**Hand-over after a visit to a builder of light conveyors, fans and farm machines**

They need a plummer block unit: a bearing in a footed housing. Two of them carry one plain 25 mm drawn shaft (h6 to h9) over a frame. They want 50,000 a year at no more than €4.50 ex works.

**Fit.** Frames are flat on top and drilled to the UCP 205 pattern: two M10 or M12 bolts with 24 mm washers, 105 ±3 mm apart. The shaft centre is 36.5 ±0.5 mm above the frame. Along the shaft there is 40 mm clear on each side of the bolt line. Limits are 150 mm wide, 80 mm high and 0.6 kg.

**Duty.** Conveyors run at 500 rpm with 1.5 kN across the shaft, and must last 20,000 h. Fans reach 2,500 rpm at 0.5 kN. Jams give 3 kN across the shaft in any direction; separately, side pushes give 600 N along it. Shafts turn one way only.

**Fitting and service.** The frames are welded, so a bearing can sit 2° out of line; the fitter won't shim. He has spanners, hex keys, a hammer and a drift, and the shaft stays unmachined. Nobody will grease these units. A worn bearing must be replaceable from stock, keeping the housing.

**Surroundings.** Air at -10 to 50 °C, crop dust and splashes, no jet washing.

**Our side.** We make bearings and sheet-metal parts. Our largest press is 125 t, and machining hours are nearly full.

## Design

**What the brief settles**

Three load cases size the unit: 1.5 kN at 500 rpm for life, 3 kN across the shaft for strength, and 600 N along it for bending of the housing. The last two act separately. The frame fixes shaft height and bolt spacing, but not where the bearing stands along the shaft.

**Design decisions**

1. **A ball bearing, not a bush.** On the fans a 25 mm long bronze bush would run at 0.8 MPa and 3.3 m/s. That product, 2.6 MPa·m/s, is over the usual limit of about 1.8 for oil-filled bronze. I take an ISO 9628 insert with a 52 mm sphere, so that spares come from stock. Nine 7.938 mm balls on a 39 mm pitch circle give 14 kN dynamic. Life is (14/1.5)³ × 10⁶ / (60 × 500) = 27,000 h.

2. **A housing of two pressings, not a casting.** A cast block with an 8 mm foot and a 6 mm wall round the seat weighs about 340 g. With an insert of about 190 g it would meet the mass limit, but each spherical seat would need boring, and machining hours are short. Two plates of 3.5 mm S235 strip carry the seat as pressed. This choice serves the price most.

3. **The foot folds one way, and the bearing stands behind the bolts.** A second foot behind would centre the bearing, but it adds about 100 g to a 500 g unit, which uses up the mass limit, and needs holes that the frame lacks. With one foot, the slots lie 18.5 mm ahead of the bearing's centre. The cost is leverage. Under 3 kN upward the foot pivots on its front edge, and the bolts share 3,000 × 31 / 12.5 = 7.4 kN. An M10 at 35 N·m clamps with about 17 kN, so the bolts hold the foot. Its bending stays open: at the bolt line, 3,000 × 18.5 = 55.5 N·m on the 99 mm of strip left by the slots makes 275 MPa, above the yield of 235. Unless a closer sum shows that the clamped washers relieve it, the foot needs thicker strip or a stiff plate under the bolt heads. It then needs a test.

4. **Housing bolts beside the ring.** They sit at shaft height, 79 mm apart. Above and below the ring, the same ears would reach 85.5 mm over the frame and also run into it. The crown now stands at 72.5 mm. The rear plate, the flange, has a 35.5 mm radius and passes 1 mm above the frame.

5. **A seat that swivels, then grips.** Each plate's hole is flanged into half a spherical seat, its rim ironed to 2.2 mm. The opening is 49.8 mm, so the 52 mm ring cannot pass through. With the nuts slack the insert finds the shaft's line. At 2° the contact band narrows on one side from 3.8 to about 2.9 mm.
   - Each bare plate stands 0.05 mm off the ring's middle. Tightening pinches the ring until the ears meet, and further torque then adds little.
   - With the zinc and the tolerances, this stand-off is 0.02 to 0.14 mm. I estimate a grip of at least 4 N·m, and at most 0.04 mm of bearing play lost across the bolts. The play starts at 0.045 mm or more. Both estimates need testing.
   - At 15 N·m each M8 clamps with about 9.4 kN. Friction at the ears is then 2 × 9.4 × 0.15 = 2.8 kN, against the flange's 1.5 kN share of a jam.

6. **Foot and bend.** A 600 N side push acts 34.75 mm above the foot's mid-thickness, which makes 20.9 N·m. Counting only the 48 mm of strip under the two washers (section modulus 98 mm³), the stress is 213 MPa against a yield of 235. Two ribs pressed across the bend stiffen it. The 18 × 13 mm slots let M12 bolts sit 99 to 111 mm apart. The foot is 135 mm long, so an M12's 24 mm washer stays on it at the slot's end.

7. **An eccentric collar locks the shaft.** A taper sleeve needs room inside the ring, and only 3.0 mm of steel lies between raceway and bore. Screws through the ring would need threads in hardened steel. Instead, a cam on the inner ring and a recess in a soft collar both lie 0.8 mm off centre. Turning the collar in the running direction wedges them on the shaft after about 75° with an h6 shaft. The wedge rises 0.64 mm per radian at about 15 mm radius, or 2.4°, far below a friction angle of about 8.5°. An M6 set screw secures it.

8. **Seals for life.** On each side a nitrile lip presses on the ground 33.5 mm land. It lies between a steel backing washer and a steel cover. The cover's rim is curled into a groove in the outer ring, so the stack needs no screws or glue. At 2,500 rpm the lip rubs at 4.4 m/s.

**How each piece is made**

- Bracket and flange: blanked, pierced, flanged, restruck and zinc plated. Seat, ribs and foot all go one way, and bolt holes are pierced after forming. The bracket's blank edge is about 400 mm, so blanking takes 400 × 3.5 × 300 N = 420 kN, or 43 t. I allow 110 t for forming.
- Rings: 100Cr6, forged, turned, hardened and ground, with honed raceways. Seal grooves are cut while the steel is soft.
- Cage: moulded in PA6-GF30, with pockets open to one side.
- Backing washers and covers: pressed from 0.3 mm DC01.
- Seal lips: compression moulded.
- Collar: turned from hollow 11SMnPb30 bar, plated and left soft.
- Bought: balls, two M8×20 cup square bolts, spring washers, nuts, the set screw and lithium grease.

**Order of assembly**

1. Gauge the raceways and choose balls for 0.05 mm play.
2. Push the inner ring aside, feed nine balls into the crescent, centre the ring and space them.
3. Snap in the cage and grease.
4. On each side fit the backing washer, the lip over a sleeve, and the cover; curl the cover's rim.
5. Lay the insert in the bracket from behind, cam toward the foot, and add the flange.
6. Fit the bolts from the front, then spring washers and nuts. The square holes stop the bolts turning, so one spanner is enough.
7. Put the collar on the cam, then start the set screw in it.

**Check against the brief**

| Target | Verdict |
|---|---|
| 25 mm shaft, h6 to h9 | Met: ring bore 25 H6, collar bore 25.1 mm |
| Shaft height 36.5 ±0.5 mm | Nominal 36.5; spread to be tested on first pressings |
| Bolts 105 ±3 mm apart | Met: 99 to 111 mm with M12 |
| 40 mm each side of bolt line | Met: 12.5 mm in front, 35 mm behind, to the bolt ends |
| 150 mm wide, 80 mm high | Met: 135 and 72.5 mm |
| 0.6 kg | Met: 0.5 kg |
| 20,000 h at 1.5 kN, 500 rpm | Met by calculation for rolling life: 27,000 h; grease life to be tested |
| 2,500 rpm at 0.5 kN | To be tested for heat and grease life |
| 3 kN across, 600 N along | To be tested, once the foot's 275 MPa under an upward jam is resolved. Besides the foot, I estimate about 217 MPa at the corners of the square holes under thrust. The lock's hold on the shaft also needs a test |
| 2° out of line | Met: the collar reaches the rim only at 27° |
| Tools, plain shaft | Met: 13 mm spanner for the housing, 3 mm key, hammer and drift |
| Bearing replaceable | Met: free the collars, draw the shaft, undo two nuts and change the insert whole |
| No greasing, dust, -10 to 50 °C | To be tested |
| 125 t press | To be tested; 110 t allowed |
| €4.50 | Not costed; served by pressed housings, curled seals and a soft collar. The machining hours for 50,000 sets of rings and collars a year must also be worked out before release |

**Trade-offs I accept, and one still open**

- The seat must hold ±0.02 mm on its diameter, closer than plain drawing gives. It depends on ironing and a restrike set for each coil.
- The lock does not suit reversing shafts.
- Full load and full speed do not go together: 3 kN at 2,500 rpm gives only about 680 h.
- The machine must guard the turning collar. This one isn't settled: the builder has yet to be asked whether he fits a guard.

design.py (build123d, millimetres) builds the pieces and their assembly, and ends with product, the parts list, where each made piece names the folder of its shop programs. Its other words: bodies: what moves as one, the first standing still; joins: how the copies of a body hold; joints: a tree, each at 0 in the pose drawn; holds_by: the pair that keeps a setting, or hand, or load; stops: copies that meet at the end of a range; couples: gears, screws, belts and cables; order: each copy with the way it comes from, and how far; show: about six seconds of the product at work; stands: false if it is held, hung or bolted down; mounted: what a wall, door or bench holds; set: formed after fitting; comes_out: pulls right out; hosted: borne by the machine named in part_of; planet: wheels on a carrier; part_of: the larger machine; seat: steadied by a rider; carries: the load of its use; yearly: how many are made in a year; spec: the ratings, loads, sizes and flows of such a product; turn: leaves its place by turning; aside: pushed off its place meanwhile; fills: oil, gas, sand, potting or vacuum in a vessel, not drawn; tolerances: datums, sizes and fits that matter, by piece.

FILE: design.py
"""Pressed steel plummer block unit for a 25 mm shaft.

Plates, rings, cage, seal cover and collar are built about the bearing's centre, z along the shaft and y up.
"""
from math import acos, asin, cos, degrees, radians, sin, sqrt, tan

from build123d import *


# Insert bearing to ISO 9628, with the raceways of a 6205: 14 kN dynamic, 7.8 kN static
BORE, BORE_CHAMFER = 25, 0.6  # takes a plain shaft, h6 to h9
SPHERE_R, RING_HALF, RING_CHAMFER = 26, 7.5, 0.3
LAND_R, LAND_CHAMFER = 16.75, 0.5  # the chamfer starts inside the seal's lip
SHOULDER_R = 21.7
BALLS, BALL_D, PITCH_R = 9, 7.938, 19.5  # 5/16 inch balls
GROOVE_R, RADIAL_PLAY = 4.13, 0.05  # the honed raceways are gauged, and balls in steps of 0.002 set the play within 0.005
GROOVE_SHIFT = GROOVE_R - BALL_D / 2 - RADIAL_PLAY / 4

# Eccentric lock: turned on the shaft, the collar's undercut recess wedges on the inner ring's cam
CAM_ROOT, CAM_END, CAM_R = 10, 13.9, 15.25
CAM_TAPER, CAM_ROUND, CORNER_R = 6, 0.7, 0.4
ECCENTRIC, CAM_PLAY = 0.8, 0.9  # on its shaft the collar locks and frees in about a quarter turn
CAM_ROOT_R = CAM_R - (CAM_END - CAM_ROOT) * tan(radians(CAM_TAPER))
LOCK_ANGLE = 2 * degrees(asin(CAM_PLAY / 2 / ECCENTRIC))
COLLAR_R, COLLAR_W, COLLAR_BORE, COLLAR_CHAMFER = 18.75, 13.5, 25.1, 0.7
RECESS_DEPTH, RECESS_CHAMFER = 4.2, 0.4
SCREW_D, SCREW_L, SCREW_PITCH, SCREW_KEY, SOCKET_DEPTH = 6, 6, 1, 3, 2  # ISO 4029 M6x6, tightened to 3.5 Nm
SCREW_Z, SCREW_ANGLE, SCREW_SINK = 18.8, 15, 6.8
DRIFT_D, DRIFT_DEPTH, DRIFT_ANGLE, DRILL_POINT = 5, 3, 135, 118  # blind hole for the drift

# Seals: a rubber lip between a backing washer and a cover, whose rim curls toward the outside and is spread into the outer ring's groove
MOUTH_R = 23
SEAL_FLOOR, FLOOR_ROUND, DISH = 4.9, 0.2, 0.75  # the three layers are dished to clear the cage
SEAL_T, WASHER_R, WASHER_BORE_R = 0.3, 22.8, 18.3
LIP_T, LIP_R, SQUEEZE = 0.85, 22.9, 0.17  # the ring's recess centres the lip
LIP_ROOT_R, LIP_LEAN, LIP_STRETCH = 18.2, 40, 0.35
COVER_BORE_R, COVER_TOP_R, COVER_STEP_R, COVER_STEP, GUTTER_R, CURL_TIP_R = 17.05, 18.9, 20, 0.35, 22, 22.3
CURL_R, CURL_TOP, COVER_BEND = 23.4, 7.1, 0.6
CATCH_R, CATCH_W = 23.5, 1  # the groove for the curl
CATCH_Z = CURL_TOP + CURL_R - CATCH_R - COVER_BEND * (2 - sqrt(2))  # its 45 degree flank holds the curl down

CAGE_WALL, CAGE_BACK, CAGE_WEB, CAGE_HORN = 2.8, -5.2, -3.4, 1.4
POCKET_R, RELIEF_W, RELIEF_FLARE = 4.05, 3, 3

# Housing
SHAFT_HEIGHT, SHEET = 36.5, 3.5
# On the ring each plate stands off the middle by PINCH, and by 0.02 to 0.14 once plated. Tightened to 15 Nm the plates meet at the
# ears: the seat then holds the ring against 4 Nm or more, and takes 0.04 at most of its play across the bolts.
PINCH = 0.05
RIM, RIM_T, RIM_ROUND, ROOT_R, SEAT_BEND = 7.5, 2.2, 0.5, 1, 4  # the rim is flanged from a pierced hole, and ironed thinner
CROWN_R, EAR_R, KNEE_Y, KNEE_R = 36, 9.5, 6, 8
FLANGE_R = 35.5  # stays 1 clear of the machine's frame
BOLT_X = 39.5
SQUARE, SQUARE_R = 9, 0.5  # takes the neck of a DIN 603 M8
FOOT_L, FOOT_W, FOOT_CORNER = 135, 31, 5
BEND_R = 3  # as tight as this strip bends
SLOT_X, SLOT_L, SLOT_W = 52.5, 18, 13  # slots and shaft height of a UCP 205, for M10 or M12 bolts
SLOT_Z = 18.5  # unlike a UCP's, the slots lie ahead of the bearing
RIB_X, RIB_HIGH, RIB_OUT, RIB_CREST, RIB_ROOT, RIB_FLANK = 28, 13.5, 7.4, 5, 2, 45
EDGE_ANGLE, FLANGE_ANGLE = (acos((r - EAR_R) / BOLT_X) for r in (CROWN_R, FLANGE_R))  # the straight edges touch crown and ears
PEAK_Y, TIP_X = CROWN_R / sin(EDGE_ANGLE), CROWN_R / cos(EDGE_ANGLE)
SWIVEL = degrees(acos(RIM / SPHERE_R) - asin(COLLAR_R / SPHERE_R))  # until the collar meets the rim

# Fasteners: DIN 603 M8x20, DIN 127 B8, ISO 4032 M8
BOLT_D, BOLT_L, BOLT_PITCH, NECK_L = 8, 20, 1.25, 4.8
HEAD_D, HEAD_H, HEAD_EDGE = 20, 4.8, 0.8
SPRING_D, SPRING_BORE, SPRING_T, SPLIT_W, SPLIT_ANGLE = 14.8, 8.2, 2, 0.8, 20
NUT_FLATS, NUT_H, NUT_CHAMFER = 13, 6.8, 1.1

BASE = (Align.CENTER, Align.CENTER, Align.MIN)
TOP = (Align.CENTER, Align.CENTER, Align.MAX)
ROOM = (160, 120, 50)  # larger than either pressing


def front_room(skin, foot=False):
    """The room in front of a pressing's parting face (skin 0) or of its outer face (skin SHEET)."""
    blend = SHEET - skin
    with BuildPart() as room:
        with Locations((0, skin - SHAFT_HEIGHT if foot else -ROOM[1] / 2, PINCH + skin)):
            Box(*ROOM, align=(Align.CENTER, Align.MIN, Align.MIN))
        if foot:
            fillet(room.edges().filter_by(Axis.X).group_by(Axis.Y)[0].sort_by(Axis.Z)[0], BEND_R + blend)
            tip = RIB_CREST - (RIB_CREST - blend) / sin(radians(RIB_FLANK))
            half = RIB_HIGH * tan(radians(RIB_FLANK))
            for x in (-RIB_X, RIB_X):  # ribs across the bend
                apex = (x, SHEET - SHAFT_HEIGHT + RIB_HIGH, PINCH + SHEET)
                with BuildSketch(Plane(apex, x_dir=(-1, 0, 0), z_dir=(0, -RIB_HIGH, RIB_OUT))) as rib:
                    Polygon((0, tip), (half, tip + RIB_HIGH), (-half, tip + RIB_HIGH), align=None)
                    fillet(rib.vertices().sort_by(Axis.Y)[0], RIB_CREST - blend)
                extrude(amount=2 * RIB_HIGH, both=True, mode=Mode.SUBTRACT)
                fillet(room.edges(Select.NEW), RIB_ROOT + blend)
        with BuildSketch(Plane.XZ) as seat:  # spherical seat
            Circle(SPHERE_R + (RIM_T if skin else 0))
            Rectangle(2 * SPHERE_R, RIM, align=Align.MIN, mode=Mode.INTERSECT)
            if skin:
                fillet(seat.vertices().group_by(Axis.Y)[-1].sort_by(Axis.X)[-1], RIM_ROUND)
        revolve(mode=Mode.SUBTRACT)
        fillet(room.edges(Select.NEW), ROOT_R if skin else SEAT_BEND)
    return room.part


def pressing(outline, foot=False):
    """A plate with half the seat and two square holes for the bolts' necks."""
    with BuildPart() as plate:
        extrude(outline, FOOT_W)
        add(front_room(0, foot), mode=Mode.INTERSECT)
        add(front_room(SHEET, foot), mode=Mode.SUBTRACT)
        with BuildSketch(), Locations((-BOLT_X, 0), (BOLT_X, 0)):
            RectangleRounded(SQUARE, SQUARE, SQUARE_R)
        extrude(amount=RIM, mode=Mode.SUBTRACT)
    return plate.part


def make_bracket():
    side = [(FOOT_L / 2, -SHAFT_HEIGHT), (FOOT_L / 2, SHEET + BEND_R - SHAFT_HEIGHT), (TIP_X * (1 - KNEE_Y / PEAK_Y), KNEE_Y)]
    with BuildSketch() as outline:
        Polygon(*side, (0, PEAK_Y), *[(-x, y) for x, y in reversed(side)], align=None)
        fillet(outline.vertices().group_by(Axis.Y)[-2], KNEE_R)
        fillet(outline.vertices().sort_by(Axis.Y)[-1], CROWN_R)
    with BuildPart() as bracket:
        add(pressing(outline.sketch, foot=True))
        fillet(bracket.edges().filter_by(Axis.Y).group_by(Axis.Z)[-1], FOOT_CORNER)
        with BuildSketch(Plane.XZ.offset(SHAFT_HEIGHT)), Locations((-SLOT_X, SLOT_Z), (SLOT_X, SLOT_Z)):
            SlotOverall(SLOT_L, SLOT_W)
        extrude(amount=-SHEET, mode=Mode.SUBTRACT)
    return bracket.part


def make_flange():
    tip, peak = FLANGE_R / cos(FLANGE_ANGLE), FLANGE_R / sin(FLANGE_ANGLE)
    with BuildSketch() as outline:
        Polygon((tip, 0), (0, peak), (-tip, 0), (0, -peak), align=None)
        fillet(outline.vertices().group_by(Axis.X)[1], FLANGE_R)
        fillet(outline.vertices().filter_by_position(Axis.Y, -1, 1), EAR_R)
    return pressing(outline.sketch)


def make_outer_ring():
    with BuildPart() as ring:
        with BuildSketch(Plane.XZ) as section:
            Circle(SPHERE_R)
            with Locations((SHOULDER_R, 0)):
                Rectangle(SPHERE_R, 2 * RING_HALF, align=(Align.MIN, Align.CENTER), mode=Mode.INTERSECT)
            chamfer(section.vertices().filter_by_position(Axis.X, MOUTH_R, SPHERE_R - 0.1), RING_CHAMFER)
            with BuildSketch(mode=Mode.SUBTRACT) as recess:  # for the seals
                catch = [(MOUTH_R, CATCH_Z - CATCH_W), (CATCH_R, CATCH_Z - CATCH_W), (CATCH_R, CATCH_Z), (MOUTH_R, CATCH_Z + CATCH_R - MOUTH_R)]
                Polygon((0, SEAL_FLOOR), (MOUTH_R, SEAL_FLOOR), *catch, (MOUTH_R, RING_HALF), (0, RING_HALF), align=None)
                fillet(recess.vertices().group_by(Axis.Y)[0].sort_by(Axis.X)[-1], FLOOR_ROUND)
                mirror(about=Plane.XZ)
            with Locations((PITCH_R - GROOVE_SHIFT, 0)):  # raceway
                Circle(GROOVE_R, mode=Mode.SUBTRACT)
        revolve()
    return ring.part


def make_inner_ring():
    with BuildPart() as ring:
        with BuildSketch(Plane.XZ) as section:
            with Locations((0, -RING_HALF)):
                Rectangle(LAND_R, RING_HALF + CAM_ROOT, align=Align.MIN)
            chamfer(section.vertices().group_by(Axis.X)[-1], LAND_CHAMFER)
            with Locations((PITCH_R + GROOVE_SHIFT, 0)):  # raceway
                Circle(GROOVE_R, mode=Mode.SUBTRACT)
        revolve()
        with Locations((-ECCENTRIC, 0, CAM_ROOT)):  # undercut cam
            Cone(CAM_ROOT_R, CAM_R, CAM_END - CAM_ROOT, align=BASE)
        fillet(ring.edges().filter_by_position(Axis.Z, CAM_ROOT, CAM_ROOT + 0.1).sort_by(SortBy.RADIUS)[0], CORNER_R)
        fillet(ring.edges().sort_by(Axis.Z)[-1], CAM_ROUND)
        Hole(BORE / 2)
        chamfer(ring.edges(Select.NEW), BORE_CHAMFER)
    return ring.part


def make_collar():
    mouth_r = CAM_ROOT_R + CAM_PLAY
    with BuildPart() as collar:
        with Locations((0, 0, CAM_ROOT)):
            Cylinder(COLLAR_R, COLLAR_W, align=BASE)
        chamfer(collar.edges().sort_by(Axis.Z)[-1], COLLAR_CHAMFER)
        with Locations((-ECCENTRIC, 0, CAM_ROOT)):  # undercut recess for the cam
            Cone(mouth_r, mouth_r + RECESS_DEPTH * tan(radians(CAM_TAPER)), RECESS_DEPTH, align=BASE, mode=Mode.SUBTRACT)
        fillet(collar.edges(Select.LAST).sort_by(Axis.Z)[-1], CORNER_R)
        chamfer(collar.edges().group_by(Axis.Z)[0], RECESS_CHAMFER)
        Hole(COLLAR_BORE / 2)
        chamfer(collar.edges(Select.NEW), RECESS_CHAMFER)
        with Locations(Pos(COLLAR_R, 0, SCREW_Z) * Rot(0, 90, 0)):
            CounterSinkHole(SCREW_D / 2, SCREW_SINK / 2, COLLAR_R / 2, 90)
        with Locations(Rot(0, 0, DRIFT_ANGLE) * Pos(COLLAR_R - DRIFT_DEPTH, 0, SCREW_Z) * Rot(0, -90, 0)):
            Cylinder(DRIFT_D / 2, DRIFT_DEPTH, align=TOP, mode=Mode.SUBTRACT)
            Cone(DRIFT_D / 2, 0, DRIFT_D / 2 / tan(radians(DRILL_POINT / 2)), align=BASE, mode=Mode.SUBTRACT)
    return collar.part


def cage_reliefs():
    """The gaps between the pockets, which let the horns spring over the balls."""
    depth = CAGE_HORN - CAGE_WEB
    top = RELIEF_W / 2 + depth * tan(radians(RELIEF_FLARE))
    between = PolarLocations(PITCH_R, BALLS, start_angle=180 / BALLS)
    with BuildPart() as reliefs:
        with BuildSketch(*[Plane(place * Pos(0, 0, CAGE_WEB) * Rot(90, 90, 0)) for place in between]) as relief:
            Polygon((-RELIEF_W / 2, 0), (RELIEF_W / 2, 0), (top, depth), (-top, depth), align=None)
            fillet(relief.vertices().group_by(Axis.Y)[0], RELIEF_W / 3)
        extrude(amount=CAGE_WALL, both=True)
    return reliefs.part


def make_cage():
    with BuildPart() as cage:
        with BuildSketch(Plane.XY.offset(CAGE_BACK)):
            Circle(PITCH_R + CAGE_WALL / 2)
            Circle(PITCH_R - CAGE_WALL / 2, mode=Mode.SUBTRACT)
        extrude(amount=CAGE_HORN - CAGE_BACK)
        with PolarLocations(PITCH_R, BALLS):
            Sphere(POCKET_R, rotation=(0, 90, 0), mode=Mode.SUBTRACT)
        add(cage_reliefs(), mode=Mode.SUBTRACT)
    return cage.part


def dished(outer_r, z):
    """Corners of a seal layer's face, from its rim at height z inward and up the slope."""
    return [(outer_r, z), (SHOULDER_R, z), (SHOULDER_R - DISH, z + DISH)]


def make_backing_washer():
    under, over = ([*dished(WASHER_R, z), (WASHER_BORE_R, z + DISH)] for z in (0, SEAL_T))
    with BuildPart() as washer:
        with BuildSketch(Plane.XZ):
            Polygon(*over, *reversed(under), align=None)
        revolve()
    return washer.part


def lip_faces():
    """Corners of the free seal lip's inner and outer face, each from the rim to the tip."""
    lean, edge_r = radians(LIP_LEAN), LAND_R - LIP_STRETCH
    knee_r = LIP_ROOT_R - LIP_T * tan(lean / 2)
    edge_z = DISH + LIP_T - (knee_r - edge_r) * tan(lean)
    heel = (edge_r + LIP_T * sin(lean), edge_z - LIP_T * cos(lean))
    return [*dished(LIP_R, 0), (LIP_ROOT_R, DISH), heel], [*dished(LIP_R, LIP_T), (knee_r, DISH + LIP_T), (edge_r, edge_z)]


def make_seal_lip():
    """Free: the cover squeezes its rim by a fifth, and the inner ring's land bends its lip toward the balls."""
    under, over = lip_faces()
    with BuildPart() as lip:
        with BuildSketch(Plane.XZ):
            Polygon(*over, *reversed(under), align=None)
        revolve()
    return lip.part


def cover_line(rim_r, rim_z):
    """Corners of the seal cover's inner face, from the bore down into the gutter and up the rim."""
    rubber = SEAL_FLOOR + SEAL_T + LIP_T
    face, gutter = rubber + DISH, rubber - SQUEEZE
    return [(COVER_BORE_R, face + COVER_STEP), (COVER_TOP_R, face + COVER_STEP), (COVER_STEP_R, face),
            (GUTTER_R - DISH - SQUEEZE, face), (GUTTER_R, gutter), (rim_r, gutter), (rim_r, rim_z)]


def make_seal_cover(line=(*cover_line(CURL_R, CURL_TOP), (CURL_TIP_R, CURL_TOP))):
    """As rolled in: the rim is curled over and spread into the outer ring's groove."""
    with BuildPart() as cover:
        with BuildSketch(Plane.XZ):
            with BuildLine():
                FilletPolyline(*line, radius=COVER_BEND)
                offset(amount=SEAL_T, side=Side.LEFT)
            make_face()
        revolve()
    return cover.part


def make_ball():
    with BuildPart() as ball:
        Sphere(BALL_D / 2)
    return ball.part


def make_set_screw():
    with BuildPart() as screw:
        Cylinder(SCREW_D / 2, SCREW_L, align=TOP)
        chamfer(screw.edges().sort_by(Axis.Z)[-1], SCREW_PITCH / 2)
        chamfer(screw.edges().sort_by(Axis.Z)[0], SCREW_D / 4)
        with Locations((0, 0, -SCREW_L)):  # cup point
            Cone(SCREW_D / 5, 0, SCREW_D / 8, align=BASE, mode=Mode.SUBTRACT)
        with BuildSketch():
            RegularPolygon(SCREW_KEY / 2, 6, major_radius=False)
        extrude(amount=-SOCKET_DEPTH, mode=Mode.SUBTRACT)
    return screw.part


def make_bolt():
    with BuildPart() as bolt:
        with BuildSketch(Plane.XZ):
            with BuildLine():
                Polyline((0, HEAD_H), (0, 0), (HEAD_D / 2, 0), (HEAD_D / 2, HEAD_EDGE))
                TangentArc((0, HEAD_H), (HEAD_D / 2, HEAD_EDGE), tangent=(1, 0))
            make_face()
        revolve()
        Box(BOLT_D, BOLT_D, NECK_L, align=TOP)
        Cylinder(BOLT_D / 2, BOLT_L, align=TOP)
        chamfer(bolt.edges().sort_by(Axis.Z)[0], BOLT_PITCH / 2)
    return bolt.part


def make_spring_washer():
    """Pressed flat under the nut."""
    with BuildPart() as washer:
        Cylinder(SPRING_D / 2, SPRING_T, align=BASE)
        Hole(SPRING_BORE / 2)
        with Locations((0, -SPRING_D / 2, SPRING_T / 2)):
            Box(SPLIT_W, SPRING_D, 2 * SPRING_T, rotation=(0, SPLIT_ANGLE, 0), mode=Mode.SUBTRACT)
    return washer.part


def make_nut():
    with BuildPart() as nut:
        Cylinder(NUT_FLATS / 2 + NUT_CHAMFER, NUT_H, align=BASE)
        chamfer(nut.edges().filter_by(GeomType.CIRCLE), NUT_CHAMFER)
        with BuildSketch():
            RegularPolygon(NUT_FLATS / 2, 6, major_radius=False)
        extrude(amount=NUT_H, mode=Mode.INTERSECT)
        Hole(BOLT_D / 2)
    return nut.part


FRONT = Pos(0, 0, SHAFT_HEIGHT) * Rot(90, 0, 0)
REAR = FRONT * Rot(0, 180, 0)
COLLAR = FRONT * Rot(0, 0, SCREW_ANGLE)
SCREW = COLLAR * Pos(BORE / 2 + SCREW_L, 0, SCREW_Z) * Rot(0, 90, 0)
BALL_ANGLES = [360 * k / BALLS for k in range(BALLS)]
BALL_PLACES = [FRONT * Rot(0, 0, angle) * Pos(PITCH_R, 0, 0) for angle in BALL_ANGLES]

if __name__ == "__main__":
    ball, washer, lip, cover = make_ball(), make_backing_washer(), make_seal_lip(), make_seal_cover()
    bolt, spring, nut = make_bolt(), make_spring_washer(), make_nut()
    assembly = Compound(children=[
        FRONT * make_bracket(),  # Bracket-1
        REAR * make_flange(),  # Flange-1
        FRONT * make_outer_ring(),  # Outer ring-1
        COLLAR * Rot(0, 0, -LOCK_ANGLE) * make_inner_ring(),  # Inner ring-1
        *[place * ball for place in BALL_PLACES],  # Ball
        FRONT * make_cage(),  # Cage-1
        *[side * Pos(0, 0, SEAL_FLOOR) * washer for side in (FRONT, REAR)],  # Backing washer
        *[side * Pos(0, 0, SEAL_FLOOR + SEAL_T) * lip for side in (FRONT, REAR)],  # Seal lip
        *[side * cover for side in (FRONT, REAR)],  # Seal cover
        COLLAR * make_collar(),  # Collar-1
        SCREW * make_set_screw(),  # Set screw-1
        *[FRONT * Pos(x, 0, PINCH + SHEET) * bolt for x in (-BOLT_X, BOLT_X)],  # Bolt
        *[REAR * Pos(x, 0, PINCH + SHEET) * spring for x in (BOLT_X, -BOLT_X)],  # Spring washer
        *[REAR * Pos(x, 0, PINCH + SHEET + SPRING_T) * nut for x in (BOLT_X, -BOLT_X)],  # Nut
    ])

AHEAD, BEHIND = [0, -1, 0], [0, 1, 0]
AXIS = {"at": [0, 0, SHAFT_HEIGHT], "axis": AHEAD}
SCREW_WAY = [cos(radians(SCREW_ANGLE)), 0, sin(radians(SCREW_ANGLE))]
BALL_NAMES = [f"Ball-{k + 1}" for k in range(BALLS)]
SEALS = [f"{piece}-{k}" for k in (1, 2) for piece in ("Backing washer", "Seal lip", "Seal cover")]
CAGE_RATIO = (1 - BALL_D / 2 / PITCH_R) / 2
BALL_RATIO = -CAGE_RATIO * (2 * PITCH_R / BALL_D + 1)
RADIAL_LOAD, AXIAL_LOAD = 3600, 720  # N, the housing's rating
RACEWAY = {"size": [-0.01, 0.01], "roundness": 0.002, "position": 0.01, "ra": 0.05}
CAM_FIT = {"size": [-0.05, 0.05], "position": 0.1}

product = {
    "name": "Pressed steel plummer block unit, 25 mm",
    "yearly": 50000,
    "part_of": "conveyor",
    "stands": False,
    "mounted": ["Bracket-1"],
    "pieces": {
        "Bracket": {"folder": "bracket", "material": "mild steel S235", "finish": "zinc steel"},
        "Flange": {"folder": "flange", "material": "mild steel S235", "finish": "zinc steel"},
        "Outer ring": {"folder": "outer_ring", "material": "bearing steel 100Cr6", "finish": "ground steel"},
        "Inner ring": {"folder": "inner_ring", "material": "bearing steel 100Cr6", "finish": "ground steel"},
        "Cage": {"folder": "cage", "material": "PA6-GF30", "finish": "black plastic"},
        "Backing washer": {"folder": "backing_washer", "material": "steel DC01", "finish": "zinc steel"},
        "Seal lip": {"folder": "seal_lip", "material": "rubber NBR", "finish": "black rubber"},
        "Seal cover": {"folder": "seal_cover", "material": "steel DC01", "finish": "zinc steel", "set": True},
        "Collar": {"folder": "collar", "material": "free-cutting steel 11SMnPb30", "finish": "zinc steel",
                   "threads": [{"male": False, "d": SCREW_D, "pitch": SCREW_PITCH, "from": [COLLAR_R, 0, SCREW_Z], "to": [COLLAR_BORE / 2, 0, SCREW_Z]}]},
        "Ball": {"bought": f"BALL {BALL_D}"},
        "Set screw": {"bought": "ISO 4029 cup point set screw M6x6, 45H", "material": "alloy steel 42CrMo4", "finish": "zinc steel",
                      "threads": [{"male": True, "d": SCREW_D, "pitch": SCREW_PITCH, "from": [0, 0, 0], "to": [0, 0, -SCREW_L]}]},
        "Bolt": {"bought": "DIN 603 cup square bolt M8x20, 8.8", "material": "bolt steel 23MnB4", "finish": "zinc steel",
                 "threads": [{"male": True, "d": BOLT_D, "pitch": BOLT_PITCH, "from": [0, 0, -NECK_L], "to": [0, 0, -BOLT_L]}]},
        "Spring washer": {"bought": "DIN 127 B8 spring washer", "material": "spring steel", "finish": "zinc steel"},
        "Nut": {"bought": "ISO4032 M8", "finish": "zinc steel"},
    },
    "bodies": {
        "housing": ["Bracket-1"],
        "outer ring": ["Outer ring-1", *SEALS],
        "inner ring": ["Inner ring-1"],
        "cage": ["Cage-1"],
        **{name.lower(): [name] for name in BALL_NAMES},
        "collar": ["Collar-1"],
        "set screw": ["Set screw-1"],
    },
    "joins": [*[[f"Seal cover-{k}", "Outer ring-1", "crimp"] for k in (1, 2)], *[["Cage-1", name, "snap"] for name in BALL_NAMES]],
    "joints": [
        {"name": "align", "type": "ball", "on": "housing", "moves": "outer ring", **AXIS, "range": [-SWIVEL, SWIVEL], "holds_by": ["Flange-1", "Outer ring-1"]},
        {"name": "shaft", "type": "hinge", "on": "outer ring", "moves": "inner ring", **AXIS},
        {"name": "cage", "type": "hinge", "on": "outer ring", "moves": "cage", **AXIS},
        *[{"name": name.lower(), "type": "hinge", "on": "cage", "moves": name.lower(), "at": list(place.position), "axis": AHEAD}
          for name, place in zip(BALL_NAMES, BALL_PLACES)],
        # The collar turns on the conveyor's shaft; only that shaft lets the cam wedge and the set screw bite, and without it the collar pulls off
        {"name": "lock", "type": "hinge", "on": "inner ring", "moves": "collar", **AXIS, "range": [-2 * LOCK_ANGLE, 0],
         "hosted": True, "holds_by": ["Collar-1", "Inner ring-1"]},
        {"name": "set screw", "type": "screw", "on": "collar", "moves": "set screw", "at": list(SCREW.position), "axis": SCREW_WAY,
         "pitch": SCREW_PITCH, "range": [0, 360 * (SCREW_L + 0.5) / SCREW_PITCH], "comes_out": True},
    ],
    "stops": [*[{"joint": "lock", "at": at, "between": ["Collar-1", "Inner ring-1"]} for at in (0, -2 * LOCK_ANGLE)],
              *[{"joint": way, "at": at, "between": ["Collar-1", "Bracket-1"]} for way in ("align.tilt", "align.lean") for at in (-SWIVEL, SWIVEL)]],
    "couples": [
        {"follows": "cage", "drive": "shaft", "ratio": CAGE_RATIO, "between": ["Ball-1", "Outer ring-1"], "friction": True, "planet": True},
        *[{"follows": name.lower(), "drive": "shaft", "ratio": BALL_RATIO, "between": [name, "Inner ring-1"], "friction": True, "planet": True} for name in BALL_NAMES],
    ],
    "order": [
        {"group": "insert", "steps": [
            {"put": ["Outer ring-1"]},
            {"put": ["Inner ring-1"], "from": AHEAD, "travel": 20},
            *[{"put": [BALL_NAMES[k]], "turn": {**AXIS, "angle": 180 - (BALL_ANGLES[k] + 180) % 360}, "path": [[-1.9, 0, 0], [0, 15, 0]],
               "aside": {"Inner ring-1": [-3.3, 0, 0]}} for k in (4, 5, 3, 6, 2, 7, 1, 8, 0)],
            {"put": ["Cage-1"], "from": BEHIND, "travel": 15},
            # The recess centres the seals' layers, a sleeve leads each lip onto its land, and the covers are rolled in from outside
            *[{"put": [name], "from": AHEAD if name.endswith("1") else BEHIND, "travel": 15} for name in SEALS],
        ]},
        {"put": ["Bracket-1"]},
        {"put": ["@insert"], "from": BEHIND, "travel": 25},
        {"put": ["Flange-1"], "from": BEHIND, "travel": 15},
        {"put": ["Bolt-1", "Bolt-2"], "from": AHEAD, "travel": 25},
        {"put": ["Spring washer-1", "Spring washer-2"], "from": BEHIND, "travel": 20},
        {"put": ["Nut-1", "Nut-2"], "from": BEHIND, "travel": 20},
        {"put": ["Collar-1"], "turn": {**AXIS, "angle": -LOCK_ANGLE}, "from": AHEAD, "travel": 10},
        {"put": ["Set screw-1"], "from": SCREW_WAY, "travel": 10},
    ],
    "fills": [{"in": "Outer ring-1", "of": "lithium grease", "litres": 0.0016}],
    "carries": [{"on": ["Inner ring-1"], "newtons": RADIAL_LOAD}],
    "spec": {
        "size": [FOOT_L, None, SHAFT_HEIGHT + CROWN_R], "grams": 500, "rpm": 3000, "celsius": [-20, 100],
        "mates": [["Bracket-1", "UCP 205"], ["Bracket-1", f"holes {2 * SLOT_X:g}"], ["Inner ring-1", f"bore {BORE}"]],
        "loads": [*[{"on": "Inner ring-1", "newtons": RADIAL_LOAD, "way": way, "at": AXIS["at"]} for way in ([0, 0, -1], [0, 0, 1], [1, 0, 0])],
                  *[{"on": "Inner ring-1", "newtons": AXIAL_LOAD, "way": way, "at": AXIS["at"]} for way in (AHEAD, BEHIND)]],
    },
    # "profiles" holds the limits of raceways, spheres and cones: on the diameter, and before plating
    "tolerances": {
        "Inner ring": {"datums": [[0, LAND_R - 2, -RING_HALF], [0, BORE / 2, 0]],
                       "features": [{"at": [0, BORE / 2, 0], "size": "H6", "ra": 0.4}, {"at": [0, LAND_R, -SEAL_FLOOR], "size": "h8", "ra": 0.4}],
                       "profiles": {"raceway": RACEWAY, "cam": CAM_FIT}},
        "Outer ring": {"features": [{"at": [0, MOUTH_R, RING_HALF - 0.2], "size": "H9"}],
                       "profiles": {"raceway": RACEWAY, "sphere": {"size": [-0.006, 0.006], "ra": 0.8}}},
        **{plate: {"profiles": {"seat": {"size": [-0.02, 0.02]}}} for plate in ("Bracket", "Flange")},
        "Collar": {"features": [{"at": [0, -COLLAR_BORE / 2, SCREW_Z], "size": "H9"}], "profiles": {"recess": CAM_FIT}},
    },
    "show": [
        {"move": {"align.lean": 12}, "seconds": 0.6},
        {"move": {"align.lean": 0, "align.tilt": 8}, "seconds": 0.6},
        {"move": {"align.tilt": 0, "set screw": 720}, "seconds": 0.6},
        {"move": {"lock": -LOCK_ANGLE}, "seconds": 0.5},
        {"move": {"lock": 0}, "seconds": 0.5},
        {"move": {"set screw": 0}, "seconds": 0.5},
        {"move": {"shaft": 1080}, "seconds": 3, "steady": True},
    ],
}
